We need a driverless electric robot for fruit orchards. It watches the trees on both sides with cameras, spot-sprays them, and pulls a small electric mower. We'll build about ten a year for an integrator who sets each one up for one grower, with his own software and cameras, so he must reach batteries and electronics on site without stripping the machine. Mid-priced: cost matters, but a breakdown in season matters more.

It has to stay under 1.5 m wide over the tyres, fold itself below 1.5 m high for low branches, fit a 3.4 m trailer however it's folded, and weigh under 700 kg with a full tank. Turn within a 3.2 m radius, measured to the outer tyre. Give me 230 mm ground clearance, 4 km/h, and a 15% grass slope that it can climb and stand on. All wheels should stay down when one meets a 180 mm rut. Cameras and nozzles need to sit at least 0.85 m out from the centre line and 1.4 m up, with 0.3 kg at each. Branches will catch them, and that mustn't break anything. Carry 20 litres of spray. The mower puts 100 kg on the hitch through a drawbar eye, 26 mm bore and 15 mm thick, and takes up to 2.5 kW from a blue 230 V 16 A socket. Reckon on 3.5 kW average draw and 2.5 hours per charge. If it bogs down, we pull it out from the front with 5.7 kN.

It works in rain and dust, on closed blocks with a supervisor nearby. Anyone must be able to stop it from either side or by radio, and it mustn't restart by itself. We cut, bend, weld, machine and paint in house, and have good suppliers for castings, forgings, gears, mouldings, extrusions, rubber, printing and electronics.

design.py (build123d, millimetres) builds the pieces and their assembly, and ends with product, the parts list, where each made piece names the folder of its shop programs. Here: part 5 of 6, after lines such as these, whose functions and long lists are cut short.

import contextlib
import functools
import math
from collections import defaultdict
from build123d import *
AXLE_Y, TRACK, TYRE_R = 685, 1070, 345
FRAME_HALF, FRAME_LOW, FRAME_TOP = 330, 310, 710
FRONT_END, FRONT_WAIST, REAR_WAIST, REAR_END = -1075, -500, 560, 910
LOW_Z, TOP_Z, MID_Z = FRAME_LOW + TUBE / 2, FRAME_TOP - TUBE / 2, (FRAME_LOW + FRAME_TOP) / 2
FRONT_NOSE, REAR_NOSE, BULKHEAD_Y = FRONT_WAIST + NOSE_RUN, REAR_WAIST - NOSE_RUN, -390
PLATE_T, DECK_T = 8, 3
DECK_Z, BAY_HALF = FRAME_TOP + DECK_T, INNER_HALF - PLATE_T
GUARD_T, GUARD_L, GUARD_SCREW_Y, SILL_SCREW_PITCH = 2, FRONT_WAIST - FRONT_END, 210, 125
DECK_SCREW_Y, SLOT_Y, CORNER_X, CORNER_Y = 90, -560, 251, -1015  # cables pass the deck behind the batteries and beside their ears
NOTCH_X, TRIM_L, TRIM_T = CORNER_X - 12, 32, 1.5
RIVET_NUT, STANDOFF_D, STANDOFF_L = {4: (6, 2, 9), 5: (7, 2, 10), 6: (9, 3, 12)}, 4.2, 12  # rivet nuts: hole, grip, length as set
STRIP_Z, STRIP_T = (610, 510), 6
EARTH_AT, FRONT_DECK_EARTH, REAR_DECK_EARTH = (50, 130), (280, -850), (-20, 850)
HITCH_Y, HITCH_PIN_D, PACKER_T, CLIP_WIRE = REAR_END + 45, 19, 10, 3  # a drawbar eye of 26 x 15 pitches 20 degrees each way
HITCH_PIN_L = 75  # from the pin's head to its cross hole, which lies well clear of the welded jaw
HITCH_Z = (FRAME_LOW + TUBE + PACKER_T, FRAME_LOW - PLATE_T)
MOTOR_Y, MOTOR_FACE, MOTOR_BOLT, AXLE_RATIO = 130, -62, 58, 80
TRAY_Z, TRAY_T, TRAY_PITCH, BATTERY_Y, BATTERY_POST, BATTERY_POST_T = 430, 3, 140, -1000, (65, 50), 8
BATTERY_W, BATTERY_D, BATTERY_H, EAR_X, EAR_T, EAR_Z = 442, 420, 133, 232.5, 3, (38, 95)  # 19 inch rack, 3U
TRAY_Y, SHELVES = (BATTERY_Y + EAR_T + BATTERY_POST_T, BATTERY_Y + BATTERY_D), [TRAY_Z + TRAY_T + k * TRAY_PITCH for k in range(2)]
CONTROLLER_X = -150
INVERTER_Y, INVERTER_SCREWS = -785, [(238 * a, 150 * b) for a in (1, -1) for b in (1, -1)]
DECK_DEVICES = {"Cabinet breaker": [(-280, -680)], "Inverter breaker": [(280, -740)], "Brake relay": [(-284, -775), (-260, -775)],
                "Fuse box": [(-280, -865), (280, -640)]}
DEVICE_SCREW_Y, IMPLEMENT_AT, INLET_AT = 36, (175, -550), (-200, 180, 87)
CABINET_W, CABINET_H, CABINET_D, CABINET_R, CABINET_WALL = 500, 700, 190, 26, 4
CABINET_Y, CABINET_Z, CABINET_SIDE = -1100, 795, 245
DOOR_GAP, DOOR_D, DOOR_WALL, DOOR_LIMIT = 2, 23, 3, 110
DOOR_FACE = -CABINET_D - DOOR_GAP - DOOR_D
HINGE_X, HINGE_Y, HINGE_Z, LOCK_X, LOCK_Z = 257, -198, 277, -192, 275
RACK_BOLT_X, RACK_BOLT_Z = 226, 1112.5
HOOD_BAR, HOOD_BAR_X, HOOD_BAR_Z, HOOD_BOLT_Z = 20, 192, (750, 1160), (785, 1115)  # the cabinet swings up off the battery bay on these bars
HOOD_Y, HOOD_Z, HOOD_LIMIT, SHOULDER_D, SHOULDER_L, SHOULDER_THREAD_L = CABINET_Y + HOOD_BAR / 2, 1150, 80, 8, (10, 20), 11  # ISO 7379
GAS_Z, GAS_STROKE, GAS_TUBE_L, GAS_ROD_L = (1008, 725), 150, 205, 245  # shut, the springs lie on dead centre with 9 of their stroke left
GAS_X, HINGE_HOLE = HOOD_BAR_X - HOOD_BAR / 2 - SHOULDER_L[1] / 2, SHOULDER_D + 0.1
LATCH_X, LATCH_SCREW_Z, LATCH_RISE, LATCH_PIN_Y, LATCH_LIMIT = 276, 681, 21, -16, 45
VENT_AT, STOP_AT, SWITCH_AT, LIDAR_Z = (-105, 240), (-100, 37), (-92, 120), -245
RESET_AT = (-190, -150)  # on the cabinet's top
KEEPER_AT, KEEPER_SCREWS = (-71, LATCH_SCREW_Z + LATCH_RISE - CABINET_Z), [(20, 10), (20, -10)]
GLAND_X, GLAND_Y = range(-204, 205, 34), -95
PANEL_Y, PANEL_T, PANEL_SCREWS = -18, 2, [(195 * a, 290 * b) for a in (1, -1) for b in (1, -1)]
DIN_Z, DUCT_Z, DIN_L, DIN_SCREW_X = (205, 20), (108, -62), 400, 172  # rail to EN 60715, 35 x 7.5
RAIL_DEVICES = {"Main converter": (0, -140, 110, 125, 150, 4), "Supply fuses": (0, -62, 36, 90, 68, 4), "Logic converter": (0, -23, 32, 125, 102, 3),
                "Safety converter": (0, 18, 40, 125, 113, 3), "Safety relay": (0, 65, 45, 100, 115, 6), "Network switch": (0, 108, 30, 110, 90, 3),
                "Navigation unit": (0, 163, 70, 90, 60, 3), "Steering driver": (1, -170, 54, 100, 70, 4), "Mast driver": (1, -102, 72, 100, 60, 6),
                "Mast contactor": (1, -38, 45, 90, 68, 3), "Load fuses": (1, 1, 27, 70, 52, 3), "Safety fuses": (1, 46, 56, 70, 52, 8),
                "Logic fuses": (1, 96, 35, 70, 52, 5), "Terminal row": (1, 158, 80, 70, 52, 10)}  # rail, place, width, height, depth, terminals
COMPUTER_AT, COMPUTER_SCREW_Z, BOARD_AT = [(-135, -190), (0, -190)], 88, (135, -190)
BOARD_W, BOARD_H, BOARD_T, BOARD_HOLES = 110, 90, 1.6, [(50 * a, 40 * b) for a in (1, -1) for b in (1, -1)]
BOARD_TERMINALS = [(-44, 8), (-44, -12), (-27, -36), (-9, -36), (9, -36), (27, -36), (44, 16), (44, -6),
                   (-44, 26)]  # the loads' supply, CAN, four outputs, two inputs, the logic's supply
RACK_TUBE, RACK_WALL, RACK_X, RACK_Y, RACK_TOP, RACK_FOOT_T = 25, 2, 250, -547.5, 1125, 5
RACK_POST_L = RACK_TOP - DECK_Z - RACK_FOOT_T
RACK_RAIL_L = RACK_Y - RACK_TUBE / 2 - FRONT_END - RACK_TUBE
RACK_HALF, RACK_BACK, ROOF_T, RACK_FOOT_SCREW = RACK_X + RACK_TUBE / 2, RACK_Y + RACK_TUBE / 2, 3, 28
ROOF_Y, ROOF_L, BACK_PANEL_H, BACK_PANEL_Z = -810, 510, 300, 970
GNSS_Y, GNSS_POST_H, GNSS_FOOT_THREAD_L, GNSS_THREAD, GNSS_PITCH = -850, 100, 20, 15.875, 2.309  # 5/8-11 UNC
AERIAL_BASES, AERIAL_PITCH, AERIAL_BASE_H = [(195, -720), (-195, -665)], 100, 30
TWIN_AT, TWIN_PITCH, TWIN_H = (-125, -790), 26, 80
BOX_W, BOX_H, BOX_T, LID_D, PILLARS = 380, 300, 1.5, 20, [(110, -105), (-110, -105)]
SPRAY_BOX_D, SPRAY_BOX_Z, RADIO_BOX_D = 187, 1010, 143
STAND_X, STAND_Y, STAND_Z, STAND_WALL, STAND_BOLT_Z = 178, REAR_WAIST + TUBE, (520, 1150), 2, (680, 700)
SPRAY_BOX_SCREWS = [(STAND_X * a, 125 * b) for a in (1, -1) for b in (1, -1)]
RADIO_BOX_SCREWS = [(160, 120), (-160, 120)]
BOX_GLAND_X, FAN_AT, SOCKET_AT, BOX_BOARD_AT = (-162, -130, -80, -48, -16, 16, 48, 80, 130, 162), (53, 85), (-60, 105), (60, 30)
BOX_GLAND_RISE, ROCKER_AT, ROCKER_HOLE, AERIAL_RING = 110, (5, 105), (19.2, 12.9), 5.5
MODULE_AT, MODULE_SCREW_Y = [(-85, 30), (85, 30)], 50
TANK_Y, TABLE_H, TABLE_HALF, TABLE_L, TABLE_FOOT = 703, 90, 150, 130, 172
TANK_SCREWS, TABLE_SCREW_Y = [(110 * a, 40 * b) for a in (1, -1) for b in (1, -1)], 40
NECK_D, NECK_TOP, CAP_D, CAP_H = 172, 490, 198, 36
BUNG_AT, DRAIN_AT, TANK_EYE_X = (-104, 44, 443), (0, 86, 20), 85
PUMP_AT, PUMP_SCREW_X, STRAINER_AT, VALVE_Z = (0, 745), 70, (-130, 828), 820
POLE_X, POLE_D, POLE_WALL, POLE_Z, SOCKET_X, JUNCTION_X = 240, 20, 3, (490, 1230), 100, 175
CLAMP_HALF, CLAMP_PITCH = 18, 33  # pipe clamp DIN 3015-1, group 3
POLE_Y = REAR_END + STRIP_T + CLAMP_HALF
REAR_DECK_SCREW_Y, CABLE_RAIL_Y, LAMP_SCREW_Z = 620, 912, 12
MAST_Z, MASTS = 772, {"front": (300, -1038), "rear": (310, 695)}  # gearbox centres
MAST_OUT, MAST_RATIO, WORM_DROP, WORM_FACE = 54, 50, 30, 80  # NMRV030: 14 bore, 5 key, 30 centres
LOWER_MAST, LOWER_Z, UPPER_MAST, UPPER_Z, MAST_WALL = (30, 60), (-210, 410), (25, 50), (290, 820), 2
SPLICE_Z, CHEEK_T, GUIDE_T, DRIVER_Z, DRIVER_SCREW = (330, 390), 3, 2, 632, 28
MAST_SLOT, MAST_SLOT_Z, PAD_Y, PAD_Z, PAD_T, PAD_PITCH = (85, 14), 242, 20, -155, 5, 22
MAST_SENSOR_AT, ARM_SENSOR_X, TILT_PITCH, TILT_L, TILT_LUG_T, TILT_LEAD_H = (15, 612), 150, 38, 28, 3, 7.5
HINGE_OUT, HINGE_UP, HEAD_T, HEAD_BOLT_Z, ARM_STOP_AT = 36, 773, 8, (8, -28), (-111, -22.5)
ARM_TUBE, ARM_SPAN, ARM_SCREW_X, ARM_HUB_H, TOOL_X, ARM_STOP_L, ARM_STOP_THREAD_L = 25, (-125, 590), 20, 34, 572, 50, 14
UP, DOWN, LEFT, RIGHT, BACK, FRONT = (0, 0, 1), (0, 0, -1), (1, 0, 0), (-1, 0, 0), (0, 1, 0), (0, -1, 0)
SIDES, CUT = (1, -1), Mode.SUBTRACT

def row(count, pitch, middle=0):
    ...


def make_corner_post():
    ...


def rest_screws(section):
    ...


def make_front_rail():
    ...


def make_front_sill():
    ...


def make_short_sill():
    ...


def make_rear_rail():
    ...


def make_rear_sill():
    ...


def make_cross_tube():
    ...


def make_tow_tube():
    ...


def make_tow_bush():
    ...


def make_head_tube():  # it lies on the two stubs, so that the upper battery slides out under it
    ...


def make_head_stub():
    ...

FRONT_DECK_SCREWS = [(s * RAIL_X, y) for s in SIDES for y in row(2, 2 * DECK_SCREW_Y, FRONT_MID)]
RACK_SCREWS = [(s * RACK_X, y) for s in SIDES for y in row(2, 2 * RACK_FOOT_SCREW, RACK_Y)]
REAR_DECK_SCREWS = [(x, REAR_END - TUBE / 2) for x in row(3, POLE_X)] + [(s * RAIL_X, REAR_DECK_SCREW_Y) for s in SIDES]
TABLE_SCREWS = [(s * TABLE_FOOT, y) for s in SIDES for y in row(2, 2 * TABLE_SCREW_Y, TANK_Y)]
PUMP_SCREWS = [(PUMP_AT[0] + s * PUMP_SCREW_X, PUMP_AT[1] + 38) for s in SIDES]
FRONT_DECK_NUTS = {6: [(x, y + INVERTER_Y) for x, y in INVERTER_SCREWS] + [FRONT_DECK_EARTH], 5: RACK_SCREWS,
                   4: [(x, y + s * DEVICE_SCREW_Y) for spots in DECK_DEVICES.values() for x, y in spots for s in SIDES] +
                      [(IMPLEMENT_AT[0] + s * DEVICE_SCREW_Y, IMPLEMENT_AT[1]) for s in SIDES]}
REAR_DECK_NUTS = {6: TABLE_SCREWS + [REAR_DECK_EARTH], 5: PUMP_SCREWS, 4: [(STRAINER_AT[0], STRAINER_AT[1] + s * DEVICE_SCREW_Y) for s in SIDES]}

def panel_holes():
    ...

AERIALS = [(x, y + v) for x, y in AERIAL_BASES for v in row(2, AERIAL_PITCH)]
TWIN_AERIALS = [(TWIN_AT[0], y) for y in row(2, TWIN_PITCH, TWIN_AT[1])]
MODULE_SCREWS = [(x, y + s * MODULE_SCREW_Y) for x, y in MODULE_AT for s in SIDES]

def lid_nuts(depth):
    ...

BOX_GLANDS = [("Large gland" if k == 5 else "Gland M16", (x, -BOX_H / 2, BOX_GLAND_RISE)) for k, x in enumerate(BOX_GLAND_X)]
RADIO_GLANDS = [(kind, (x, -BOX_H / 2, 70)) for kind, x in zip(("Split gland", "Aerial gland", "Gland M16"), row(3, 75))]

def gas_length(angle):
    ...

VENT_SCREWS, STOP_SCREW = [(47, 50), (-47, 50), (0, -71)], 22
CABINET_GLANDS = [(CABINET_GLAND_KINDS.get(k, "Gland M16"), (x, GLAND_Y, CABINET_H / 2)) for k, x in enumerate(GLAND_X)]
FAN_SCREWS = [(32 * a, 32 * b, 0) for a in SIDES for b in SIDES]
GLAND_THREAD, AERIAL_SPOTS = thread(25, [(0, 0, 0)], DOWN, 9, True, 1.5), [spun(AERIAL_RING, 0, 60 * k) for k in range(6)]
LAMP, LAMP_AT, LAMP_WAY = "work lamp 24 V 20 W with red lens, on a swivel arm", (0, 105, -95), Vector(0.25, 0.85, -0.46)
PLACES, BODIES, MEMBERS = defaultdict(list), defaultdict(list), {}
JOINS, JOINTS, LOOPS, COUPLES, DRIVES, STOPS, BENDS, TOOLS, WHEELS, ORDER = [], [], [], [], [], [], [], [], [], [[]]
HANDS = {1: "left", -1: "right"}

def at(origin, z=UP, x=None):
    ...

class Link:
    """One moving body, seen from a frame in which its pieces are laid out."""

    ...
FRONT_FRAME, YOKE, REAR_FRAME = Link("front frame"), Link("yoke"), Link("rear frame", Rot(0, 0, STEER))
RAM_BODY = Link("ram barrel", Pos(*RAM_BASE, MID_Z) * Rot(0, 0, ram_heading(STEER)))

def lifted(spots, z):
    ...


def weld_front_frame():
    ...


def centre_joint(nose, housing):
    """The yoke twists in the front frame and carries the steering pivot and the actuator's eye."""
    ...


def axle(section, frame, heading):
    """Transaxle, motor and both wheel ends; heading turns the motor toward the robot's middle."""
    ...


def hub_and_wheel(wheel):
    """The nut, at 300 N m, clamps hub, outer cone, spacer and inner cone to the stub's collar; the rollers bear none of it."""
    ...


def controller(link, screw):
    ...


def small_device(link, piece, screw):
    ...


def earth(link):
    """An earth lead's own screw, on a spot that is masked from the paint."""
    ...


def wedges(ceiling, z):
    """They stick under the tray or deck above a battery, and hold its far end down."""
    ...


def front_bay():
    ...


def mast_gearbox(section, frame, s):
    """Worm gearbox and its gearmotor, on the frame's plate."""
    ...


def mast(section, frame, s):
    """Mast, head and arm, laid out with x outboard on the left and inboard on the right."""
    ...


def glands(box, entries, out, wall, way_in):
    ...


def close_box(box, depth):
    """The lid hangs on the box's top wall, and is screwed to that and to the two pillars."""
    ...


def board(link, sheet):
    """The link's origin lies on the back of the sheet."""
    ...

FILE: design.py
def front_deck():
    frame, deck = FRONT_FRAME, FRONT_FRAME * Pos(0, 0, DECK_Z)
    with frame.group("front deck", UP, 450):
        sheet = frame.fit("Front deck", Pos(0, 0, FRAME_TOP))
        frame.clinch(sheet, FRONT_DECK_NUTS, FRAME_TOP, DOWN)
        wedges(sheet, FRAME_TOP)
        for s in SIDES:
            frame.fit("Edge trim", at((s * NOTCH_X, CORNER_Y, FRAME_TOP), UP, (s, 0, 0)), (s, 0, 0), 12, glue=[sheet])
    deck.fasten("Button screw M6x16", lifted(FRONT_DECK_SCREWS, 0), UP)
    earth(deck * Pos(*FRONT_DECK_EARTH))
    for s in SIDES:
        mast_gearbox("front", frame, s)
    for piece, spots in DECK_DEVICES.items():
        for spot in spots:
            small_device(deck * Pos(*spot), piece, "Cap screw M4x10")
    small_device(deck * Pos(*IMPLEMENT_AT) * Rot(0, 0, 90), "Implement contactor", "Cap screw M4x10")
    unit = deck * Pos(0, INVERTER_Y)
    unit.put([unit.copy("Inverter"), unit.copy("Inverter lid"), unit.copy("Charging inlet", at(INLET_AT, RIGHT, FRONT))], UP, 450)
    unit.fasten("Cap screw M6x12", lifted(INVERTER_SCREWS, 3), UP)


def batteries():
    """Each slides in from the front on a tray of its own, by its handles; in service the cabinet is swung up for this."""
    for z in SHELVES:
        FRONT_FRAME.fit("Battery", Pos(0, BATTERY_Y, z), FRONT, 540)
        FRONT_FRAME.fasten("Cap screw M6x12", [(s * EAR_X, BATTERY_Y, z + up) for s in SIDES for up in EAR_Z], FRONT)


def rack():
    frame, bar_z = FRONT_FRAME, RACK_TOP - RACK_TUBE / 2
    roof, box = frame * Pos(0, 0, RACK_TOP), frame * at((0, RACK_BACK + GUARD_T, BACK_PANEL_Z), BACK, RIGHT)
    with frame.group("rack", UP, 450):
        rear = frame.fit("Rack rear bar", Pos(0, RACK_Y, bar_z))
        posts = [frame.fit("Rack post", Pos(s * RACK_X, RACK_Y, RACK_TOP - RACK_POST_L / 2), (s, 0, 0), weld=[rear]) for s in SIDES]
        rails = []
        for s, post in zip(SIDES, posts):
            frame.fit("Rack foot", Pos(s * RACK_X, RACK_Y, DECK_Z), DOWN, weld=[post])
            rails.append(frame.fit("Rack rail", Pos(s * RACK_X, FRONT_END + RACK_TUBE + RACK_RAIL_L / 2, bar_z), FRONT, weld=[post]))
        front = frame.fit("Rack front bar", Pos(0, FRONT_END + RACK_TUBE / 2, bar_z), FRONT, weld=rails)
        roof.fit("Rack roof", Pos(0, ROOF_Y), weld=[front, *rails])
        box.fit("Rack back", at((0, 0, 0), DOWN, RIGHT), weld=posts)
        frame.sleeves("Short sleeve", [(s * RACK_BOLT_X, FRONT_END + RACK_TUBE / 2, RACK_BOLT_Z) for s in SIDES], BACK, RACK_TUBE)
        roof.fit("Antenna post", Pos(0, GNSS_Y, ROOF_T))
        roof.fasten("Cap screw M8x16", [(0, GNSS_Y, 0)], DOWN)
        roof.fit("Satellite antenna", Pos(0, GNSS_Y, ROOF_T + GNSS_POST_H), UP, 40)
        for spot in AERIAL_BASES:
            roof.fit("Aerial base", Pos(*spot, ROOF_T))
        roof.fit("Twin holder", Pos(*TWIN_AT, ROOF_T))
        for k, spot in enumerate(AERIALS):
            roof.fit("Whip aerial" if k == 3 else "Stub aerial", Pos(*spot, ROOF_T + AERIAL_BASE_H))
        for spot in TWIN_AERIALS:
            roof.fit("Stub aerial", Pos(*spot, ROOF_T + TWIN_H))
        for piece, spots in (("Short feed through", AERIALS), ("Long feed through", TWIN_AERIALS)):
            roof.put([roof.copy(piece, at((x, y, 0), DOWN)) for x, y in spots], DOWN, 110)
        box.fasten("Clinch nut M4", lid_nuts(RADIO_BOX_D), FRONT, press=[box.fit("Radio box")])
        box.fasten("Button screw M5x12", lifted(RADIO_BOX_SCREWS, -GUARD_T), DOWN)
        box.fasten("Lock nut M5", lifted(RADIO_BOX_SCREWS, BOX_T), UP)
        for piece, spot in zip(("Router", "Radio stop", "Short pillar", "Short pillar"), MODULE_AT + PILLARS):
            box.fit(piece, Pos(*spot, BOX_T), UP, 160)
        box.fasten("Button screw M4x10", lifted(MODULE_SCREWS, -GUARD_T), DOWN)
        box.fasten("Button screw M5x12", lifted(PILLARS, -GUARD_T), DOWN)
        glands(box, RADIO_GLANDS, FRONT, BOX_T, [(0, 12, 0), (0, 0, 150)])
        close_box(box, RADIO_BOX_D)
    frame.fasten("Cap screw M5x12", lifted(RACK_SCREWS, DECK_Z + RACK_FOOT_T), UP)
    for s in SIDES:
        for piece, y in (("Washer M5", RACK_TUBE), ("Cap screw M5x35", RACK_TUBE + 1)):
            frame.fasten(piece, [(s * RACK_BOLT_X, FRONT_END + y, RACK_BOLT_Z)], BACK, path=[(0, 120, 0), (0, 0, -50), (s * 100, 0, 0)])


HOOD = FRONT_FRAME.on("cabinet")
CABINET = HOOD * Pos(0, CABINET_Y, CABINET_Z)
PANEL = CABINET * at((0, PANEL_Y - PANEL_T, 0), FRONT, LEFT)


def hood_latch(s):
    """Returns the name of the latch, whose rubber strap is pulled out and swung aside."""
    anchor, name = FRONT_FRAME * Pos(s * LATCH_X, FRONT_END, LATCH_SCREW_Z), f"{HANDS[s]} latch"
    strap = anchor.on(name).copy("Hood latch", Pos(0, 0, LATCH_RISE))
    anchor.put([anchor.copy("Latch anchor"), strap], path=[(0, -1, 0), (s * 60, 0, 0)])
    anchor.fasten("Cap screw M6x16", [(0, -4, 0)], FRONT)
    anchor.hinge(name, name, (0, LATCH_PIN_Y, LATCH_RISE), (0, 0, s), range=[0, LATCH_LIMIT], holds_by=[strap, MEMBERS[s, "keeper"]])
    BENDS.append([strap, MEMBERS[s, "keeper"]])
    return name


def gas_spring(s):
    """The swing takes 141 of their stroke, and their pistons end it. Open, the pair gives 98 N m against the cabinet's 87."""
    name, inward = f"{HANDS[s]} gas spring", (-s, 0, 0)
    barrel, rod = (FRONT_FRAME.on(f"{name} {part}") * Pos(s * GAS_X, HOOD_Y, z) for part, z in zip(("tube", "rod"), GAS_Z))
    pair = [rod.copy("Gas rod"), barrel.copy("Gas tube")]
    rod.put(pair, path=[(-s * 30, 0, 0), (0, 0, 460)])
    for link, z in zip((HOOD, FRONT_FRAME), GAS_Z):
        link.fit("Spring screw", at((s * (HOOD_BAR_X - HOOD_BAR / 2), HOOD_Y, z), inward), inward, 35)
    FRONT_FRAME.hinge(f"{name} swing", rod.name, (s * GAS_X, HOOD_Y, GAS_Z[1]), LEFT)
    JOINTS.append({"name": f"{name} stroke", "type": "slide", "on": rod.name, "moves": barrel.name, "at": barrel.point(0, 0, -GAS_TUBE_L), "axis": UP,
                   "range": [0, round(gas_length(HOOD_LIMIT) - gas_length(0), 2)]})
    LOOPS.append({"between": [barrel.name, HOOD.name], "at": barrel.point(0, 0, 0), "axis": LEFT})
    return pair


def hang_cabinet(shell):
    for s in SIDES:
        HOOD.fit("Hinge screw", at((s * (HOOD_BAR_X + HOOD_BAR / 2), HOOD_Y, HOOD_Z), (s, 0, 0)), (s, 0, 0), 30)
    springs, latches = [gas_spring(s) for s in SIDES], [hood_latch(s) for s in SIDES]
    FRONT_FRAME.hinge(HOOD.name, HOOD.name, (0, HOOD_Y, HOOD_Z), RIGHT, range=[0, HOOD_LIMIT], after=dict.fromkeys(latches, LATCH_LIMIT), holds_by=springs[0])
    STOPS.extend([{"joint": HOOD.name, "at": 0, "between": [shell, MEMBERS[1, "upright"]]}, {"joint": HOOD.name, "at": HOOD_LIMIT, "between": springs[0]}])


def cabinet():
    case, door = CABINET, CABINET.on("door")
    with case.group("cabinet", FRONT):
        shell = case.fit("Cabinet")
        for s in SIDES:
            vent, stop = (case * at((s * CABINET_SIDE, *spot), (s, 0, 0), (0, s, 0)) for spot in (VENT_AT, STOP_AT))
            stop.put([stop.copy(piece) for piece in ("Stop base", "Stop cover", "Stop button")], UP, 40)
            case.fasten("Cap screw M4x10", [(s * (CABINET_SIDE - CABINET_WALL), STOP_AT[0] + v * STOP_SCREW, STOP_AT[1] + v * STOP_SCREW) for v in SIDES],
                (-s, 0, 0))
            vent.fit("Cabinet outlet" if s > 0 else "Cabinet vent", travel=40)
            keeper = case * at((s * CABINET_SIDE, *KEEPER_AT), (s, 0, 0), BACK)
            MEMBERS[s, "keeper"] = keeper.fit("Latch keeper", travel=40)
            HOOD.fit("Hood bar", Pos(s * HOOD_BAR_X, HOOD_Y, HOOD_Z), BACK, 30)
            for piece, y in (("Washer M6", -CABINET_WALL), ("Cap screw M6x20", -CABINET_WALL - 1.6)):
                case.fasten(piece, [(s * HOOD_BAR_X, y, z - CABINET_Z) for z in HOOD_BOLT_Z], FRONT, 200)
            for side, spots, way_in in ((vent, VENT_SCREWS, [(0, 0, -70), (0, -40, 0), (-s * 250, 0, 0)]), (keeper, KEEPER_SCREWS, None)):
                side.fasten("Button screw M4x12", lifted(spots, 3), UP)
                side.fasten("Lock nut M4", lifted(spots, -CABINET_WALL), DOWN, path=way_in)
        glands(case, CABINET_GLANDS, UP, CABINET_WALL, [(0, 0, -30)])
        case.fit("Reset button", Pos(*RESET_AT, CABINET_H / 2), UP, 40)
        case.fit("Ring nut", at((*RESET_AT, CABINET_H / 2 - CABINET_WALL), DOWN), path=[(0, 0, -35), (0, -100, 0)])
        with PANEL.group("mounting panel", UP, 200):
            sheet = PANEL.fit("Mounting panel", Pos(0, 0, -PANEL_T))
            PANEL.clinch(sheet, {4: panel_holes()[0]}, -PANEL_T, DOWN)
            rails = [PANEL.fit("Din rail", Pos(0, z)) for z in DIN_Z]
            PANEL.fasten("Button screw M4x6", [(s * DIN_SCREW_X, z, 1) for s in SIDES for z in DIN_Z], UP)
            for piece, (k, x, *sizes) in RAIL_DEVICES.items():
                PANEL.fit(piece, Pos(x, DIN_Z[k]), UP, 150, snap=[rails[k]])
            for z in DUCT_Z:
                PANEL.fit("Wire duct", Pos(0, z))
                PANEL.fasten("Button screw M4x6", [(s * DIN_SCREW_X, z, 1.5) for s in SIDES], UP)
            for x, z in COMPUTER_AT:
                PANEL.fit("Computer", Pos(x, z))
                PANEL.fasten("Cap screw M4x8", [(x, z + s * COMPUTER_SCREW_Z, 3) for s in SIDES], UP)
            board(PANEL * Pos(*BOARD_AT, -PANEL_T), sheet)
        PANEL.fasten("Cap screw M6x10", lifted(PANEL_SCREWS, 0), UP)
        case.fit("Rotary switch", at((-CABINET_SIDE, *SWITCH_AT), RIGHT, (0, 1, -1)), RIGHT, 50)
        case.fit("Ring nut", at((CABINET_WALL - CABINET_SIDE, *SWITCH_AT), LEFT), path=[(35, 0, 0), (0, -150, 0)])
    hang_cabinet(shell)
    locks = {"upper lock": LOCK_Z, "lower lock": -LOCK_Z}
    with door.group("door", path=[(0, 0, 22), (0, -150, 0)]):
        leaves = [door.copy("Hinge leaf", Pos(HINGE_X, HINGE_Y, s * HINGE_Z)) for s in SIDES]
        cams = [door.on(name).copy("Door lock", at((LOCK_X, DOOR_FACE, z), BACK, LEFT)) for name, z in locks.items()]
        panel = door.copy("Door")
        door.put([panel, door.copy("Door seal"), *leaves, *cams])
        nose = door * Pos(0, DOOR_FACE, LIDAR_Z)
        nose.fit("Grommet", at((0, DOOR_WALL, -18), BACK), BACK, 20, snap=[panel])
        with nose.group("lidar", FRONT):
            nose.fit("Lidar bracket")
            nose.fit("Lidar", Pos(0, -40, -32), FRONT)
            nose.fasten("Cap screw M3x10", [(18 * s, -40, -37) for s in SIDES], DOWN)
        nose.fasten("Tapping screw 3.5x13", [(32 * s, DOOR_WALL, 0) for s in SIDES], BACK)
    case.hinge("door", "door", (HINGE_X, HINGE_Y, 0), UP, range=[0, DOOR_LIMIT], after={name: 90 for name in locks}, lifts_off=True)
    STOPS.append({"joint": "door", "at": DOOR_LIMIT, "between": [leaves[0], shell]})
    for (name, z), cam in zip(locks.items(), cams):
        door.hinge(name, name, (LOCK_X, DOOR_FACE, z), BACK, holds_by=[cam, shell])


SPRAY_BOX = REAR_FRAME * at((0, STAND_Y, SPRAY_BOX_Z), FRONT, LEFT)


def rear_deck():
    frame, deck, box = REAR_FRAME, REAR_FRAME * Pos(0, 0, DECK_Z), SPRAY_BOX
    valves = {s: frame * at((s * (STAND_X + RACK_TUBE / 2), STAND_Y + RACK_TUBE / 2, VALVE_Z), (s, 0, 0), (0, s, 0)) for s in SIDES}
    frame.rivet_nuts(MEMBERS["tail"], 6, lifted(REAR_DECK_SCREWS[:3], FRAME_TOP), UP)
    for s in SIDES:
        frame.rivet_nuts(MEMBERS[s, "rear rail"], 6, [(x, y, FRAME_TOP) for x, y in REAR_DECK_SCREWS[3:] + rest_screws("rear") if s * x > 0], UP)
        frame.rivet_nuts(MEMBERS["stand"], 6, [(s * STAND_X, STAND_Y, z) for z in STAND_BOLT_Z], BACK)
        with frame.group(f"{HANDS[s]} box stand", UP, 250):
            stand = frame.fit("Box stand", Pos(s * STAND_X, STAND_Y + RACK_TUBE / 2, STAND_Z[0]))
            valves[s].rivet_nuts(stand, 4, [(0, v * DEVICE_SCREW_Y, 0) for v in SIDES], UP)
            box.rivet_nuts(stand, 5, [(x, y, 0) for x, y in SPRAY_BOX_SCREWS if s * x > 0], UP)
        frame.sleeves("Short sleeve", [(s * STAND_X, STAND_Y + RACK_TUBE / 2, z) for z in STAND_BOLT_Z], BACK, RACK_TUBE)
        frame.fasten("Washer M6", [(s * STAND_X, STAND_Y + RACK_TUBE, z) for z in STAND_BOLT_Z], BACK)
        frame.fasten("Cap screw M6x40", [(s * STAND_X, STAND_Y + RACK_TUBE + 1.6, z) for z in STAND_BOLT_Z], BACK)
    with deck.group("rear deck", UP, 460):
        frame.clinch(frame.fit("Rear deck", Pos(0, 0, FRAME_TOP)), REAR_DECK_NUTS, FRAME_TOP, DOWN)
    deck.fasten("Button screw M6x16", lifted(REAR_DECK_SCREWS, 0), UP)
    earth(deck * Pos(*REAR_DECK_EARTH))
    deck.fit("Spray pump", Pos(*PUMP_AT))
    deck.fasten("Cap screw M5x12", lifted(PUMP_SCREWS, 5), UP)
    small_device(deck * Pos(*STRAINER_AT), "Strainer", "Cap screw M4x10")
    for s in SIDES:
        small_device(valves[s], "Spray valve", "Cap screw M4x12")
        mast_gearbox("rear", frame, s)
        mast("rear", frame, s)
    table = deck * Pos(0, TANK_Y, TABLE_H)
    with table.group("tank", UP, 450):
        table.fit("Tank table")
        table.put([table.copy("Tank"), table.copy("Tank cap", Pos(0, 0, NECK_TOP)), table.copy("Tank panel"), table.copy("Tank bung", Pos(BUNG_AT)),
            table.copy("Drain plug", Pos(DRAIN_AT))])
        table.fasten("Cap screw M6x12", lifted(TANK_SCREWS, -DECK_T), DOWN)
    deck.fasten("Cap screw M6x12", lifted(TABLE_SCREWS, DECK_T), UP, path=[(0, 0, 100), (0, 400, 0)])
    with box.group("spray box", UP, 60):
        sheet = box.fit("Spray box")
        box.fasten("Clinch nut M4", lid_nuts(SPRAY_BOX_D), FRONT, press=[sheet])
        for piece, spot in zip(("Rear mast driver", "Long pillar", "Long pillar"), MODULE_AT[:1] + PILLARS):
            box.fit(piece, Pos(*spot, BOX_T), UP, 200)
        box.fasten("Button screw M4x10", lifted(MODULE_SCREWS[:2], 0), DOWN)
        box.fasten("Button screw M5x12", lifted(PILLARS, 0), DOWN)
        board(box * Pos(*BOX_BOARD_AT), sheet)
        fan = box * at((BOX_W / 2 - BOX_T, *FAN_AT), RIGHT, UP)
        fan.fit("Box fan", path=[(0, 0, 25), (160, 0, 0)])
        fan.fasten("Cap screw M3x8", [(x, y, -BOX_T) for x, y, z in FAN_SCREWS], DOWN)
        for s in SIDES:
            wall = box * at((s * BOX_W / 2, *SOCKET_AT), (s, 0, 0), UP)
            wall.fit("Box switch", travel=40)
            wall.fit("Ring nut", at((0, 0, -BOX_T), DOWN), DOWN, 40)
        box.fit("Rocker switch", at((-BOX_W / 2, *ROCKER_AT), RIGHT, BACK), RIGHT, 30, snap=[sheet])
        glands(box, BOX_GLANDS, FRONT, BOX_T, [(0, 12, 0), (0, 0, 150)])
    box.fasten("Cap screw M5x12", lifted(SPRAY_BOX_SCREWS, BOX_T), UP)
    close_box(box, SPRAY_BOX_D)


def tail():
    frame, face = REAR_FRAME, REAR_END + STRIP_T
    earth(frame * at((0, face, STRIP_Z[0]), BACK, RIGHT))
    for s in SIDES:
        frame.fit("Implement socket", at((s * SOCKET_X, face, STRIP_Z[0]), BACK, RIGHT), BACK)
        frame.fasten("Cap screw M6x12", [(x, face + 6, STRIP_Z[0]) for x in row(2, 60, s * SOCKET_X)], BACK)
        frame.rivet_nuts(MEMBERS["tail"], 6, [(x, REAR_END, TOP_Z) for x in row(2, 50, s * JUNCTION_X)], BACK)
        frame.fit("Junction box", at((s * JUNCTION_X, REAR_END, TOP_Z), BACK, RIGHT), BACK)
        frame.fasten("Cap screw M6x16", [(x, REAR_END + 4, TOP_Z) for x in row(2, 50, s * JUNCTION_X)], BACK, 50)
        pole, screws = frame * Pos(s * POLE_X, POLE_Y), [(x, z) for x in row(2, CLAMP_PITCH) for z in STRIP_Z]
        inner = [pole.fit("Pole clamp", at((0, 0, z), FRONT, LEFT), BACK) for z in STRIP_Z]
        tube_name = pole.fit("Lamp pole", Pos(0, 0, POLE_Z[0]), BACK, clamp=inner)
        pole.fit("Pole plug", at((0, 0, POLE_Z[0]), DOWN), DOWN, 20, press=[tube_name])
        for z in STRIP_Z:
            pole.fit("Pole clamp", at((0, 0, z), BACK, LEFT), BACK, clamp=[tube_name])
        pole.fasten("Washer M6", [(x, CLAMP_HALF, z) for x, z in screws], BACK)
        pole.fasten("Cap screw M6x45", [(x, CLAMP_HALF + 1.6, z) for x, z in screws], BACK)
        top = pole * Pos(0, 0, POLE_Z[1])
        top.put([top.copy("Lamp"), top.copy("Lamp lens", at(LAMP_AT, LAMP_WAY))] if s > 0 else [top.copy("Reflector")], UP, 50)
        top.fasten("Button screw M6x10", [(0, -15, -LAMP_SCREW_Z)], FRONT)
    hitch = frame.on("hitch pin") * Pos(0, HITCH_Y)
    pin = hitch.fit("Hitch pin", Pos(0, 0, HITCH_Z[0] + PLATE_T), UP, 95)
    hitch.fit("R clip", Pos(0, 0, HITCH_Z[0] + PLATE_T - HITCH_PIN_L), BACK, 60, clamp=[pin])
    frame.hinge(hitch.name, hitch.name, (0, HITCH_Y, HITCH_Z[0]), UP, slack=True)


def lay_out():
    centre_joint(*weld_front_frame())
    controller(FRONT_FRAME * at((CONTROLLER_X, BULKHEAD_Y, MID_Z + 30), FRONT, LEFT), "Cap screw M6x16")
    controller(REAR_FRAME * at((0, REAR_NOSE, MID_Z), BACK, UP), "Cap screw M6x20")
    wheels = axle("front", FRONT_FRAME, 0) + axle("rear", REAR_FRAME, 180)
    front_bay()
    front_deck()
    rack()
    batteries()
    cabinet()
    for s in SIDES:
        mast("front", FRONT_FRAME, s)
    rear_deck()
    tail()
    for wheel in wheels:
        hub_and_wheel(wheel)


def copies(name, piece):
    return [place * piece for place in PLACES[name]]


# Harness. A lead that is drawn once holds all the cores of its load
# Each route lists the corners of the runs along which a cable is tied; between two links it hangs free.

CABLES = []
ORANGE, BLACK_LEAD, WHITE_LEAD, EARTH_LEAD = "#d9622b rubber", "black rubber", "#e6e6e0 rubber", "#8fbf2a plastic"
CONDUIT, HOSE = "#c9ccd0 plastic", "#2f7fd0 plastic"
RISER_H, HIGH_RISERS, GAP_Y = 160, {3: 184, 5: 172, 8: 182}, CABINET_Y + 12  # how high over the panel the leads run to their glands
BUS_Y, BUS_Z, PLUG_Y, PLUG_Z = BULKHEAD_Y - 56, MID_Z - 25, BULKHEAD_Y - 60, MID_Z + 81  # the front controller's studs and plug
REAR_BUS_X, REAR_BUS_Y, REAR_PLUG_X, REAR_PLUG_Y = -55, REAR_NOSE + 56, 51, REAR_NOSE + 60
RIGHT_TRUNK = ("plug switch", "coils", "brake supply", "mirror contacts", "inverter enable")  # the terminal row's ways: one core pair above, one lead below
LEFT_TRUNK = ("implement coil", "live 24 V", "switched 24 V", "implement mirror", "CAN")


def cable(d, finish, *runs):
    """Each run is a link and its corners, which are rounded to a radius of 8 d, or less where the run is too short."""
    through = []
    for link, *corners in runs:
        corners = [Vector(p) for p in corners]
        legs = [b - a for a, b in zip(corners, corners[1:])]
        halves = [0] + [math.tan(math.radians(a.get_angle(b)) / 2) for a, b in zip(legs, legs[1:])] + [0]
        room = [leg.length / (halves[k] + halves[k + 1] + 1e-9) for k, leg in enumerate(legs)]
        cuts = [0] + [half * min(8 * d, a, b) for half, a, b in zip(halves[1:], room, room[1:])] + [0]
        for k, leg in enumerate(legs):
            way = leg.normalized()
            for spot in (corners[k] + way * cuts[k], corners[k + 1] - way * cuts[k + 1]):
                if not through or math.dist(through[-1][1], link.point(*spot)) > 0.5:
                    through.append([link.name, link.point(*spot), link.way(tuple(way))])
    CABLES.append({"d": d, "finish": finish, "through": through})


def flipped(s, *corners):
    return [(s * x, y, z) for x, y, z in corners]


def terminal(name, k, end=1):
    """Terminal k of a rail device, on its upper (1) or lower (-1) strip."""
    rail, x, w, h, depth, ways = RAIL_DEVICES[name]
    return x + row(ways, w / ways)[k], DIN_Z[rail] + end * (h / 2 - 7), depth - 14


def row_way(name, end=-1):
    return terminal("Terminal row", (RIGHT_TRUNK + LEFT_TRUNK).index(name), end)


def sheath_end(trunk):
    """Where a trunk's sheath ends, over the upper strip of the terminal row; its cores go on from there."""
    return *row_way(trunk[len(trunk) // 2], 1)[:2], 100


def top_socket(name, a, height):
    rail, x, w, h, depth, ways = RAIL_DEVICES[name]
    return x + a, DIN_Z[rail] + h / 2, height


def computer_port(k, x):
    return COMPUTER_AT[k][0] + x, COMPUTER_AT[k][1] + 60, 46

def board_terminal(centre, k, sheet_back=0):
    return centre[0] + BOARD_TERMINALS[k][0], centre[1] + BOARD_TERMINALS[k][1], sheet_back + STANDOFF_L + BOARD_T


def out_of_cabinet(gland, port, top):
    """From a port on the panel, over the devices and up through a gland."""
    x, (a, b, height), under = GLAND_X[gland], port, PANEL_Y - PANEL_T - GLAND_Y
    over = HIGH_RISERS.get(gland, RISER_H)
    rise = [(a, b + 20, height), (x, 320, under)] if b > DIN_Z[0] else [(a, b, over), (0.7 * x, 294, over), (x, 294, under)]
    return [PANEL.point(*p) for p in (port, *rise, (x, 341, under), (x, CABINET_H / 2 + 28, under), (x, top - CABINET_Z, under))]


def down_the_gap(gland, port, top, z, *onward):
    """Behind the cabinet, between the gas springs. It is free where it crosses the hinge line, and bends there as the cabinet swings."""
    lane = 0.7 * GLAND_X[gland]
    return ((HOOD, *out_of_cabinet(gland, port, top), (lane, GAP_Y, top), (lane, GAP_Y, HOOD_Z + 40)),
            (FRONT_FRAME, (lane, GAP_Y, HOOD_Z - 40), (lane, GAP_Y, z), *onward))


def over_roof(gland, port, top, lane, end, *onward):
    """In a free loop over the hinge, and along the rack's rail to its rear end."""
    x, z = GLAND_X[gland], RACK_TOP + ROOF_T + 9
    return ((HOOD, *out_of_cabinet(gland, port, top), (x + (lane - x) / 5, CABINET_Y - 25, top)),
            (FRONT_FRAME, (lane, -930, z), (lane, RACK_BACK, z), (lane, end, z), *onward))


def panel_leads():
    """Of each lead: its diameter, both ends, its height over the panel, and its lane if it runs along the lower duct.
    A 24 or 12 V fuse block is fed at its terminal 0."""
    main, logic, safety, relay, contactor, steering, masts, switch, supply, load, live, low = (functools.partial(terminal, name) for name in (
        "Main converter", "Logic converter", "Safety converter", "Safety relay", "Mast contactor", "Steering driver", "Mast driver", "Network switch",
        "Supply fuses", "Load fuses", "Safety fuses", "Logic fuses"))
    port = functools.partial(board_terminal, BOARD_AT, sheet_back=-PANEL_T)
    return [
        # 51.2 V: 25 A on 4 mm2, 16 A on 2.5 mm2, 4 and 8 A on 1.5 mm2
        (8, supply(0), main(2), 185), (7, supply(1, -1), steering(0), 185), (6, supply(2), logic(2), 110), (6, supply(3, -1), safety(1), 130),
        # Switched 24 V: 6 mm2 to the fuses; 20 A on 2.5 mm2, 25 A on 4 mm2
        (9, main(3, -1), contactor(0), 170), (9, contactor(0, -1), load(0), 95), (7, load(1, -1), masts(4, -1), 100),
        (8, load(2, -1), row_way("switched 24 V"), 70, -70),
        # Live 24 V: 1.5 mm2 to the fuses; 4 A on 0.75 mm2
        (6, safety(1, -1), live(0), 120), (4, live(1), relay(0, -1), 120), (4, live(2, -1), steering(3, -1), 95, -62), (4, live(3, -1), masts(1, -1), 60, -54),
        (4, live(4, -1), port(8), 55), (4, live(6, -1), row_way("brake supply"), 140), (4, live(7, -1), row_way("live 24 V"), 50, -46),
        # 12 V, likewise
        (6, logic(2, -1), low(0), 110), (4, low(1, -1), computer_port(0, 45), 80), (4, low(2, -1), computer_port(1, 45), 80),
        (4, low(3), switch(2, -1), 90), (4, low(4), terminal("Navigation unit", 0, -1), 65),
        # The safety relay's contacts and reset loop
        (4, relay(2, -1), contactor(2), 115), (4, relay(1, -1), steering(3), 135), (4, relay(3, -1), port(0), 115), (4, relay(4, -1), row_way("coils"), 115),
        (4, relay(5, -1), port(6), 140), (4, relay(4), row_way("plug switch"), 130), (4, relay(3), row_way("mirror contacts"), 125),
        (4, relay(5), row_way("implement mirror"), 125),
        # The board's outputs
        (4, port(2), row_way("implement coil"), 55), (4, port(3), row_way("inverter enable"), 60),
        # CAN, from one device to the next; Ethernet
        (4, steering(1, -1), masts(2, -1), 95), (4, masts(3, -1), computer_port(1, -45), 85), (4, computer_port(1, -25), port(1), 80),
        (4, port(1), row_way("CAN"), 50), (4, switch(2), terminal("Navigation unit", 0), 95), (5, switch(0, -1), computer_port(0, 25), 125),
        (5, switch(1, -1), computer_port(1, 25), 120)]


def cabinet_wiring():
    side, wall = CABINET_SIDE, PANEL_Y - PANEL_T
    for d, a, b, height, *lane in panel_leads():
        cable(d, BLACK_LEAD, (PANEL, a, (*a[:2], height), *[(end[0], y, height) for y in lane for end in (a, b)], (*b[:2], height), b))
    for trunk in (RIGHT_TRUNK, LEFT_TRUNK):
        x, y, height = sheath_end(trunk)
        for name, aside in zip(trunk, ((-3, -2), (-3, 2), (0, 0), (3, 2), (3, -2))):
            spot, core = row_way(name, 1), (x + aside[0], y + aside[1])
            cable(6 if name == "switched 24 V" else 3, BLACK_LEAD, (PANEL, spot, (*spot[:2], 58), (*core, height - 12), (*core, height)))
    for s, k, height in ((-1, 1, 175), (1, 2, 150)):
        stop, relay = (s * side, STOP_AT[1], wall - STOP_AT[0]), terminal("Safety relay", k)
        cable(5, BLACK_LEAD, (PANEL, stop, (s * 210, *stop[1:]), (s * 210, 80, height), (*relay[:2], height), relay))
    reset, relay = (RESET_AT[0], CABINET_H / 2 - 30, wall - RESET_AT[1]), terminal("Safety relay", 0)
    cable(4, BLACK_LEAD, (PANEL, reset, (reset[0], 278, reset[2]), (-160, 278, reset[2]), (20, 278, reset[2]), (*relay[:2], reset[2]), relay))
    fan, fuse = (26 - side, VENT_AT[1], wall - VENT_AT[0]), terminal("Safety fuses", 5)
    cable(3, BLACK_LEAD, (PANEL, fan, (-201, *fan[1:]), (-201, 88, fan[2]), (fuse[0], 88, fan[2]), (*fuse[:2], fan[2]), fuse))
    for k, name in enumerate(("Main converter", "Logic converter", "Safety converter")):  # the rotary switch starts each at its remote input
        lane, remote = SWITCH_AT[1] + 4 - 4 * k, terminal(name, 0, -1)
        cable(3, BLACK_LEAD, (PANEL, (36 - side, lane, wall - SWITCH_AT[0]), (remote[0], lane, wall - SWITCH_AT[0]), (remote[0], lane, remote[2] + 20),
            (*remote[:2], remote[2] + 20), remote))
    lidar, port = LIDAR_Z - 18, computer_port(1, 5)
    cable(4, BLACK_LEAD, (CABINET.on("door"), (0, DOOR_FACE - 13, lidar), (0, -180, lidar), (228, -192, lidar), (228, -192, 0), (214, -192, 0)),
          (PANEL, (214, -240, 50), (228, -240, 50), (228, -110, 50), (215, -110, 110), (*port[:2], 110), port))


def up_the_corner(s, y, z):
    """From the distribution unit's side, past the batteries' ears and through the deck."""
    return flipped(s, (220, y, TRAY_Z - 58), (CORNER_X, y, TRAY_Z - 27), (CORNER_X, y, z))


def power_wiring():
    frame, box_z, deck = FRONT_FRAME, TRAY_Z - 38, DECK_Z + 42
    for k, x in enumerate(row(4, 16, 160)):  # plus and minus of each battery
        z = SHELVES[k // 2] + BATTERY_H / 2
        cable(12, BLACK_LEAD if k % 2 else ORANGE, (frame, (x, BATTERY_Y - 16, z), (x, -1091, z), (x, -1091, box_z), (x, -1046, box_z)))
    for s, d, (x, y) in zip((-1, 1), (14, 10), DECK_DEVICES["Cabinet breaker"] + DECK_DEVICES["Inverter breaker"]):
        cable(d, ORANGE, (frame, *up_the_corner(s, CORNER_Y - 7, 830), (s * 240, y - 130, 830), (x, y - 26, 830), (x, y - 26, DECK_Z + 52)))
    cable(10, ORANGE, (frame, (261, -725, deck), (200, -725, deck)))
    cable(10, BLACK_LEAD, (frame, *up_the_corner(1, CORNER_Y + 7, 800), (236, -880, 800), (200, -880, 800)))
    cable(6, BLACK_LEAD, (frame, *up_the_corner(-1, CORNER_Y + 9, 700), (-CORNER_X, CORNER_Y + 9, 730), (-CORNER_X, -930, 730), (-266, -895, 730)))
    cable(14, BLACK_LEAD, *down_the_gap(4, top_socket("Supply fuses", 0, 40), 1235, 920, (-280, -900, 920), (-280, -654, 920), (-280, -654, DECK_Z + 52)))
    for finish, x, y, stud in ((ORANGE, 145, -508, CONTROLLER_X + 36), (BLACK_LEAD, 165, -526, CONTROLLER_X + 18)):
        cable(14, finish, (frame, (x, -860, 400), (x, y, 400), (x, y, 520), (stud, y, BUS_Z), (stud, BUS_Y, BUS_Z)))
    (x, y), z, lug = FRONT_DECK_EARTH, DECK_Z + 3.5, (EARTH_AT[0], BULKHEAD_Y - 3.5)
    cable(5, EARTH_LEAD, (frame, (x, y + 22, z), (x, y + 45, z), (x, y + 45, 760), (200, y + 45, 760)))
    cable(5, EARTH_LEAD, (frame, (10, INVERTER_Y + 205, 760), (10, -552, 760), (10, -552, 640), (lug[0], -470, 640), (lug[0], -440, 700), (*lug, 700),
        (*lug, MID_Z + EARTH_AT[1] + 22)))
    for step in (0, 18, 36):  # the three phases of each motor
        x, z = CONTROLLER_X - step, MID_Z - 36 + step
        cable(9, ORANGE, (frame, (x, BUS_Y, BUS_Z), (x, -490, BUS_Z), (x + 16, -488, 420), (x + 16, -488, TYRE_R + 25)))
        cable(9, ORANGE, (REAR_FRAME, (REAR_BUS_X, REAR_BUS_Y, z), (REAR_BUS_X, 390, z), (134 + step, 390, z), (134 + step, 400, TYRE_R), (134 + step, 471, TYRE_R)))
    for k, (x, r) in enumerate(((218, 50), (250, 26))):  # brake and encoder
        y, plug = AXLE_Y - MOTOR_Y, 16 - 8 * k
        cable(5, BLACK_LEAD, (frame, (CONTROLLER_X - plug, PLUG_Y, PLUG_Z), (CONTROLLER_X - plug, -490, PLUG_Z), (-x, -y, 500), (-x, -y, TYRE_R + r)))
        cable(5, BLACK_LEAD, (REAR_FRAME, (REAR_PLUG_X, REAR_PLUG_Y, MID_Z - plug), (REAR_PLUG_X, 360, MID_Z - plug), (x, y, 560), (x, y, TYRE_R + r)))
    cable(4, BLACK_LEAD, (REAR_FRAME, (18, 0, 661), (60, 0, 661), (60, 160, 670), (0, 210, 670), (0, 360, 670), (REAR_PLUG_X, 360, MID_Z),
        (REAR_PLUG_X, REAR_PLUG_Y, MID_Z)))
    cable(10, BLACK_LEAD, *down_the_gap(3, sheath_end(RIGHT_TRUNK), 1220, 900, (-215, -960, 900), (-280, -875, 880), (-280, -875, DECK_Z + 34)))
    cable(6, BLACK_LEAD, (frame, (-260, -865, 730), (-200, -865, 730)))  # the inverter's enable input and plug switch
    (outer, y), (inner, y) = DECK_DEVICES["Brake relay"]
    for x, way in ((outer, -286), (inner, -272)):  # each brake relay's coil and break contact; the first also takes the brakes' supply
        cable(5, BLACK_LEAD, (frame, (way, -850, DECK_Z + 34), (way, -850, 790), (x, y - 15, 790), (x, y - 15, DECK_Z + 46)))
    cable(4, BLACK_LEAD, (frame, (outer, y + 15, DECK_Z + 46), (outer, y + 15, 775), (inner, y + 15, 775), (inner, y + 15, DECK_Z + 46)))
    cable(5, BLACK_LEAD, (frame, (inner + 10, y + 15, 735), (-230, y + 15, 735), (-230, -570, 735), (-170, SLOT_Y, 735), (-170, SLOT_Y, 640),
        (CONTROLLER_X, -500, PLUG_Z), (CONTROLLER_X, PLUG_Y, PLUG_Z)))
    x, y = IMPLEMENT_AT
    cable(11, WHITE_LEAD, (frame, (x, INVERTER_Y + 205, 748), (x, y - 19, 748)))
    cable(5, BLACK_LEAD, (frame, (260, -655, 735), (230, -655, 735), (230, -600, 755), (228, y, 755), (x + 30, y, 755)))


def rack_wiring():
    frame, box_y = FRONT_FRAME, RACK_BACK + GUARD_T
    gland_y, port_y, port_z = box_y + 70, box_y + 16, BACK_PANEL_Z - 43
    cable(5, BLACK_LEAD, (HOOD, *out_of_cabinet(9, top_socket("Navigation unit", -23, 38), 1200), (GLAND_X[9], CABINET_Y - 25, 1200)),
          (frame, (55, -960, 1140), (45, GNSS_Y, 1140), (45, GNSS_Y, 1249)))
    for s, gland, port in ((1, 6, top_socket("Network switch", -8, 45)), (-1, 7, top_socket("Safety relay", 4, 75))):  # to the router and the radio stop
        cable(5, BLACK_LEAD, *over_roof(gland, port, 1205 + 5 * s, s * 232, -470,
            *flipped(s, (232, -470, 750), *[(75, gland_y, z) for z in (750, 790, 835, 870)], (75, port_y, 890), (75, port_y, port_z))))
    for (x, y), (a, b), port in zip(AERIALS + TWIN_AERIALS, AERIAL_SPOTS, (115, 105, 55, -105, 65, 95)):  # the whip serves the radio stop, the others the router
        s = math.copysign(1, x)
        bundle = [(0, gland_y, 865), (0, gland_y, 835), (0, gland_y, 790), (0, gland_y, 765), (s * 50, -490, 775), (s * 215, -490, 775),
                  (s * 274, -480 + 45 * s, 900), (s * 274, -525, 1080), (s * 277, y, 1080)]
        cable(3, WHITE_LEAD, (frame, (port, port_y, port_z), (port, port_y, 890), *[(u + a, v + b, w + b / 2) for u, v, w in bundle], (x, y, 1080),
            (x, y, RACK_TOP - 6)))
    cable(14, WHITE_LEAD, *over_roof(8, sheath_end(LEFT_TRUNK), 1225, 247, -470, (247, -400, 950), (305, -500, 830), (280, -640, 830),
        (280, -640, DECK_Z + 34)))
    cable(6, BLACK_LEAD, (frame, (260, -630, 730), (222, -630, 730), (222, -545, 730), (222, -520, 730), (120, -520, 730), (60, SLOT_Y, 745), (60, SLOT_Y, 630),
        (CONTROLLER_X + 8, -500, PLUG_Z), (CONTROLLER_X + 8, PLUG_Y, PLUG_Z)))


def waist_wiring():
    frame, rear, gland = FRONT_FRAME, REAR_FRAME, (BOX_GLAND_X[5], STAND_Y - BOX_GLAND_RISE)
    cable(9, BLACK_LEAD, *over_roof(5, terminal("Steering driver", 1), 1220, -243, -500, (-243, -500, 760), (-255, -400, 760), (-255, -330, 810)),
        (RAM_BODY, (0, 150, 190), (0, 150, 116)))
    cable(16, CONDUIT, (frame, (280, -610, 731), (280, -450, 731), (85, -285, 760), (18, -228, 755)),
          (rear, (18, 228, 755), (85, 285, 760), (gland[0], 400, 755), (*gland, 745), (*gland, SPRAY_BOX_Z - BOX_H / 2 - 28), (*gland, SPRAY_BOX_Z - 135)))
    cable(18, CONDUIT, (frame, (IMPLEMENT_AT[0], IMPLEMENT_AT[1] + 19, 748), (IMPLEMENT_AT[0], -450, 745), (60, -290, 730), (0, -225, 730)),
          (rear, (0, 225, 730), (60, 290, 730), (140, 420, 722), (140, 480, 570), (JUNCTION_X, 820, 548), (JUNCTION_X, 965, 548),
          (JUNCTION_X, 935, TOP_Z - 36)))
    for step in (0, 24):  # plus and minus of the rear controller, from its own fused way
        x, lane, y, stud = 95 + step, step - 130, 420 - step, MID_Z + 18 + 0.75 * step
        cable(18, CONDUIT, (frame, (x, -860, 400), (x, -608, 400), (x, -548, 400), (x, SLOT_Y, 540 + step), (lane, SLOT_Y, 540 + step), (lane, SLOT_Y, 720), (lane, SLOT_Y, 780),
              (lane, -400, 780), (lane + 60, -305, 790), (lane, -250, 750)),
              (rear, (lane, 238, 750), (lane + 60, 293, 790), (REAR_BUS_X, y, 790 - step), (REAR_BUS_X, y, stud), (REAR_BUS_X, REAR_BUS_Y, stud)))
    cable(14, CONDUIT, (frame, (CONTROLLER_X + 15, PLUG_Y, PLUG_Z), (CONTROLLER_X + 15, -510, PLUG_Z), (-80, SLOT_Y, 640), (-80, SLOT_Y, 780),
          (-80, -400, 780), (-22, -305, 785), (-82, -245, 750)),
          (rear, (-82, 235, 750), (-22, 295, 785), (20, 400, 780), (REAR_PLUG_X, 400, MID_Z + 15), (REAR_PLUG_X, REAR_PLUG_Y, MID_Z + 15)))
    (x, y), z, lug_y = REAR_DECK_EARTH, DECK_Z + 3.5, REAR_END + STRIP_T + 3.5
    cable(5, EARTH_LEAD, (rear, (x, y + 22, z), (x, lug_y + 4, z), (36 - JUNCTION_X, lug_y + 4, z)))
    cable(5, EARTH_LEAD, (rear, (JUNCTION_X - 36, lug_y, TOP_Z + 12), (0, lug_y, TOP_Z + 12), (0, lug_y, STRIP_Z[0] + 22)))
    cable(11, WHITE_LEAD, (rear, (JUNCTION_X - 36, 938, 714), (36 - JUNCTION_X, 938, 714)))
    for s in SIDES:
        cable(11, WHITE_LEAD, (rear, *flipped(s, (JUNCTION_X - 36, 930, TOP_Z), (SOCKET_X, 930, TOP_Z), (SOCKET_X, 930, STRIP_Z[0] + 35))))


def mast_links(section, s):
    """The mast, and the arm seen from its hinge."""
    (x, y), frame = MASTS[section], FRONT_FRAME if section == "front" else REAR_FRAME
    column = Link(f"{section} {HANDS[s]} mast", frame.frame * Pos(s * (x + MAST_OUT), y, MAST_Z))
    return column, column.on(f"{section} {HANDS[s]} arm") * Pos(s * HINGE_OUT, -UPPER_MAST[1] / 2 - ARM_HUB_H - ARM_TUBE / 2, HINGE_UP)


def up_the_mast(s, lane):
    return flipped(s, (-25, lane, 270), (-25, lane, DRIVER_Z - 43))


def front_mast_wiring(s):
    frame, (column, arm_link), (x, y) = FRONT_FRAME, mast_links("front", s), MASTS["front"]
    harness, motor, camera = (0, 1, 2) if s < 0 else (-1, -2, -3)
    # The conduit crosses the mast's back below the folded arm's hoop
    cable(10, CONDUIT, *down_the_gap(harness, terminal("Mast driver", harness), 1225, 880, *flipped(s, (215, -1000, 880), (240, -900, 790), (290, -912, 722), (425, -912, 722),
          (425, -980, 722))),
          (column, *flipped(s, (27, 0, 60), (27, 0, 80), (22, 38, 150), (-25, 42, 238)), *up_the_mast(s, 14)))
    cable(6, BLACK_LEAD, *down_the_gap(motor, terminal("Mast driver", motor), 1212, 930,
                          *flipped(s, (175, -1020, 930), (x, y + WORM_FACE + 17, 930), (x, y + WORM_FACE + 17, MAST_Z - WORM_DROP + 114))))
    cable(5, WHITE_LEAD, *down_the_gap(camera, computer_port(0, -25 + 10 * s), 1215, 890,
          *flipped(s, (210, -985, 890), (235, -890, 795), (300, -900, 730), (412, -900, 730), (412, -980, 730))),
          (column, *flipped(s, (19, 0, 60), (19, 0, MAST_SLOT_Z - 32), (-25, 0, MAST_SLOT_Z + 28), (-25, -14, 310)), up_the_mast(s, -14)[-1]))
    cable(5, BLACK_LEAD, (column, *flipped(s, (-23, -22, 610), (-23, -55, 610), (-10, -72, 640))),
          (arm_link, *flipped(s, (110, 0, -15), (520, 0, -15), (TOOL_X, 88, -15), (TOOL_X, 88, 59), (TOOL_X, 62, 59))))


def rear_mast_wiring(s):
    frame, (column, arm_link), (x, y) = REAR_FRAME, mast_links("rear", s), MASTS["rear"]
    harness, motor, valve, lamp = (0, 1, 2, 3) if s < 0 else (-1, -2, -3, -4)
    port, valve_x, valve_y = MODULE_AT[0], STAND_X + RACK_TUBE / 2, STAND_Y + RACK_TUBE / 2
    driver = lambda gland: [(port[0] + BOX_GLAND_X[gland] / 6, v, 16) for v in (port[1] - 68, -85)]
    # The conduit is tied round the front of the mast's tail and turns with it; its free loop lies inboard of the tail's swing
    cable(10, CONDUIT, (frame, *out_of_spray_box(harness, driver(harness), 760), *flipped(s, (210, STAND_Y - BOX_GLAND_RISE, 760))),
          (column, *flipped(s, (-8, -46, -50), (30, -46, -50), (30, 75, -30), (22, 38, 110), (22, 38, 205), (-25, 42, 238)), *up_the_mast(s, 14)))
    cable(6, BLACK_LEAD, (frame, *out_of_spray_box(motor, driver(motor), 770),
        *flipped(s, (275, 560, 770), (275, 640, 900), (x, y + WORM_FACE + 17, 900), (x, y + WORM_FACE + 17, MAST_Z - WORM_DROP + 114))))
    cable(5, BLACK_LEAD, (frame, *out_of_spray_box(valve, box_output(2 + (s > 0)), 795),
        *flipped(s, (valve_x + 50, 520, 795), (valve_x + 50, 560, VALVE_Z), (valve_x + 50, valve_y - 13, VALVE_Z))))
    cable(4, BLACK_LEAD, (frame, *out_of_spray_box(lamp, box_output(5), 650),
        *flipped(s, (POLE_X - 12.5, 800, 650), (POLE_X - 12.5, POLE_Y, 650), (POLE_X - 12.5, POLE_Y, POLE_Z[1] - 30))))
    cable(6, HOSE, (frame, *flipped(s, (valve_x + 18, valve_y + 28, VALVE_Z), (valve_x + 18, 745, VALVE_Z), (240, 745, 830))),
          (column, *flipped(s, (-42, -20, 66), (-20, -20, 66), (-21, -14, 510), (-21, -45, 550), (-10, -68, 640))),
          (arm_link, *flipped(s, (110, 0, -16), (340, 0, -16), (380, -22, -16), (420, -22, 46.5), (470, 0, 46.5), (TOOL_X - 50, 0, 46.5))))
    outlet, z = (STRAINER_AT[0] - 34, STRAINER_AT[1] + 7 * s), DECK_Z + 18
    detour = [(-200, 885, z), (212, 885, z)] if s > 0 else []
    cable(6, HOSE, (frame, (*outlet, z), (-200 - 12 * (s < 0), outlet[1], z), *detour,
        *flipped(s, (212, 535, z), (valve_x + 18, 535, VALVE_Z), (valve_x + 18, valve_y - 28, VALVE_Z))))


def head_wiring(section, s):
    """The fold motor's lead, and those of both tilt sensors, to the arm junction."""
    (column, arm_link), (y, z), x = mast_links(section, s), MAST_SENSOR_AT, UPPER_MAST[0] / 2 + TILT_LEAD_H
    cable(5, BLACK_LEAD, (column, *flipped(s, (-23, 22, 615), (-23, 50, 615), (HINGE_OUT, 50, 615), (HINGE_OUT, -8, 615), (HINGE_OUT, -8, HINGE_UP - 114))))
    cable(3, BLACK_LEAD, (column, *flipped(s, (x, y, z - TILT_L / 2), (x, y, z - 35), (15, -10, 515), (15, -34, 505), (-14.5, -34, 505), (-14.5, -2, 505),
        (-18, -2, 560), (-18, -2, DRIVER_Z - 43))))
    y = ARM_TUBE / 2 + TILT_LEAD_H
    cable(3, BLACK_LEAD, (column, *flipped(s, (-28, -22, 635), (-28, -45, 635), (-10, -50, 655))),
          (arm_link, *flipped(s, (110, y, 0), (ARM_SENSOR_X - TILT_L / 2, y, 0))))


def box_output(k):
    spot = board_terminal(BOX_BOARD_AT, k)
    return [spot, (*spot[:2], BOX_GLAND_RISE)]


def out_of_spray_box(gland, start, z, aside=(0, 0)):
    x, rise = BOX_GLAND_X[gland] + aside[0], BOX_GLAND_RISE + aside[1]
    return [*[(a, STAND_Y - height, SPRAY_BOX_Z + b) for a, b, height in (*start, (x, -85, rise), (x, -135, rise))], (x, STAND_Y - rise, z)]


def sprayer_wiring():
    frame, z, (x, y) = REAR_FRAME, DECK_Z + 42, PUMP_AT
    cable(6, BLACK_LEAD, (frame, *out_of_spray_box(4, box_output(4), 790), (120, 600, 746), (120, y, 746), (x + 85, y, 746)))
    cores = ((5, box_output(0), (4.8, 0)), (4, box_output(8), (1.8, 5.2)), (4, box_output(1), (1.8, -5.2)),
             (8, [(MODULE_AT[0][0], v, 16) for v in (-38, -85)], (-3.8, 0)))
    for d, start, aside in cores:  # the left conduit's: the board's switched 24 V, live 24 V and CAN, and all three for the rear mast driver
        cable(d, BLACK_LEAD, (frame, *out_of_spray_box(5, start, SPRAY_BOX_Z - 136, aside)))
    pump = board_terminal(BOX_BOARD_AT, 4)
    cable(4, BLACK_LEAD, (SPRAY_BOX, pump, (*pump[:2], 80), (-130, *ROCKER_AT), (17 - BOX_W / 2, *ROCKER_AT)))
    supply = board_terminal(BOX_BOARD_AT, 8)
    cable(3, BLACK_LEAD, (SPRAY_BOX, supply, (*supply[:2], FAN_AT[1]), (140, FAN_AT[0], FAN_AT[1]), (BOX_W / 2 - BOX_T - 18, *FAN_AT)))
    for s in SIDES:
        port = board_terminal(BOX_BOARD_AT, 6 + (s > 0))
        cable(3, BLACK_LEAD, (SPRAY_BOX, port, (*port[:2], 60), (s * 135, *SOCKET_AT), (s * (BOX_W / 2 - 30), *SOCKET_AT)))
    cable(10, HOSE, (frame, (0, TANK_Y - 35, DECK_Z + TABLE_H - 22), (0, TANK_Y - 35, 738), (10, 570, 738), (-85, 570, z), (x - 50, y - 90, z),
        (x - 50, y - 46, z)))
    cable(10, HOSE, (frame, (x - 50, y + 46, z), (x - 50, STRAINER_AT[1], z - 12), (STRAINER_AT[0] + 34, STRAINER_AT[1], DECK_Z + 18)))


def harness():
    for wiring in (cabinet_wiring, power_wiring, rack_wiring, waist_wiring, sprayer_wiring):
        wiring()
    for s in SIDES:
        front_mast_wiring(s)
        rear_mast_wiring(s)
        for section in MASTS:
            head_wiring(section, s)
    return CABLES


if __name__ == "__main__":
    lay_out()
    assembly = Compound(children=[
        *copies("Corner post", make_corner_post()),  # Corner post
        *copies("Front rail", make_front_rail()),  # Front rail
        *copies("Front sill", make_front_sill()),  # Front sill
        *copies("Short sill", make_short_sill()),  # Short sill
        *copies("Rear rail", make_rear_rail()),  # Rear rail
        *copies("Rear sill", make_rear_sill()),  # Rear sill
        *copies("Cross tube", make_cross_tube()),  # Cross tube
        *copies("Tow tube", make_tow_tube()),  # Tow tube
        *copies("Tow bush", make_tow_bush()),  # Tow bush
        *copies("Head tube", make_head_tube()),  # Head tube
        *copies("Head stub", make_head_stub()),  # Head stub
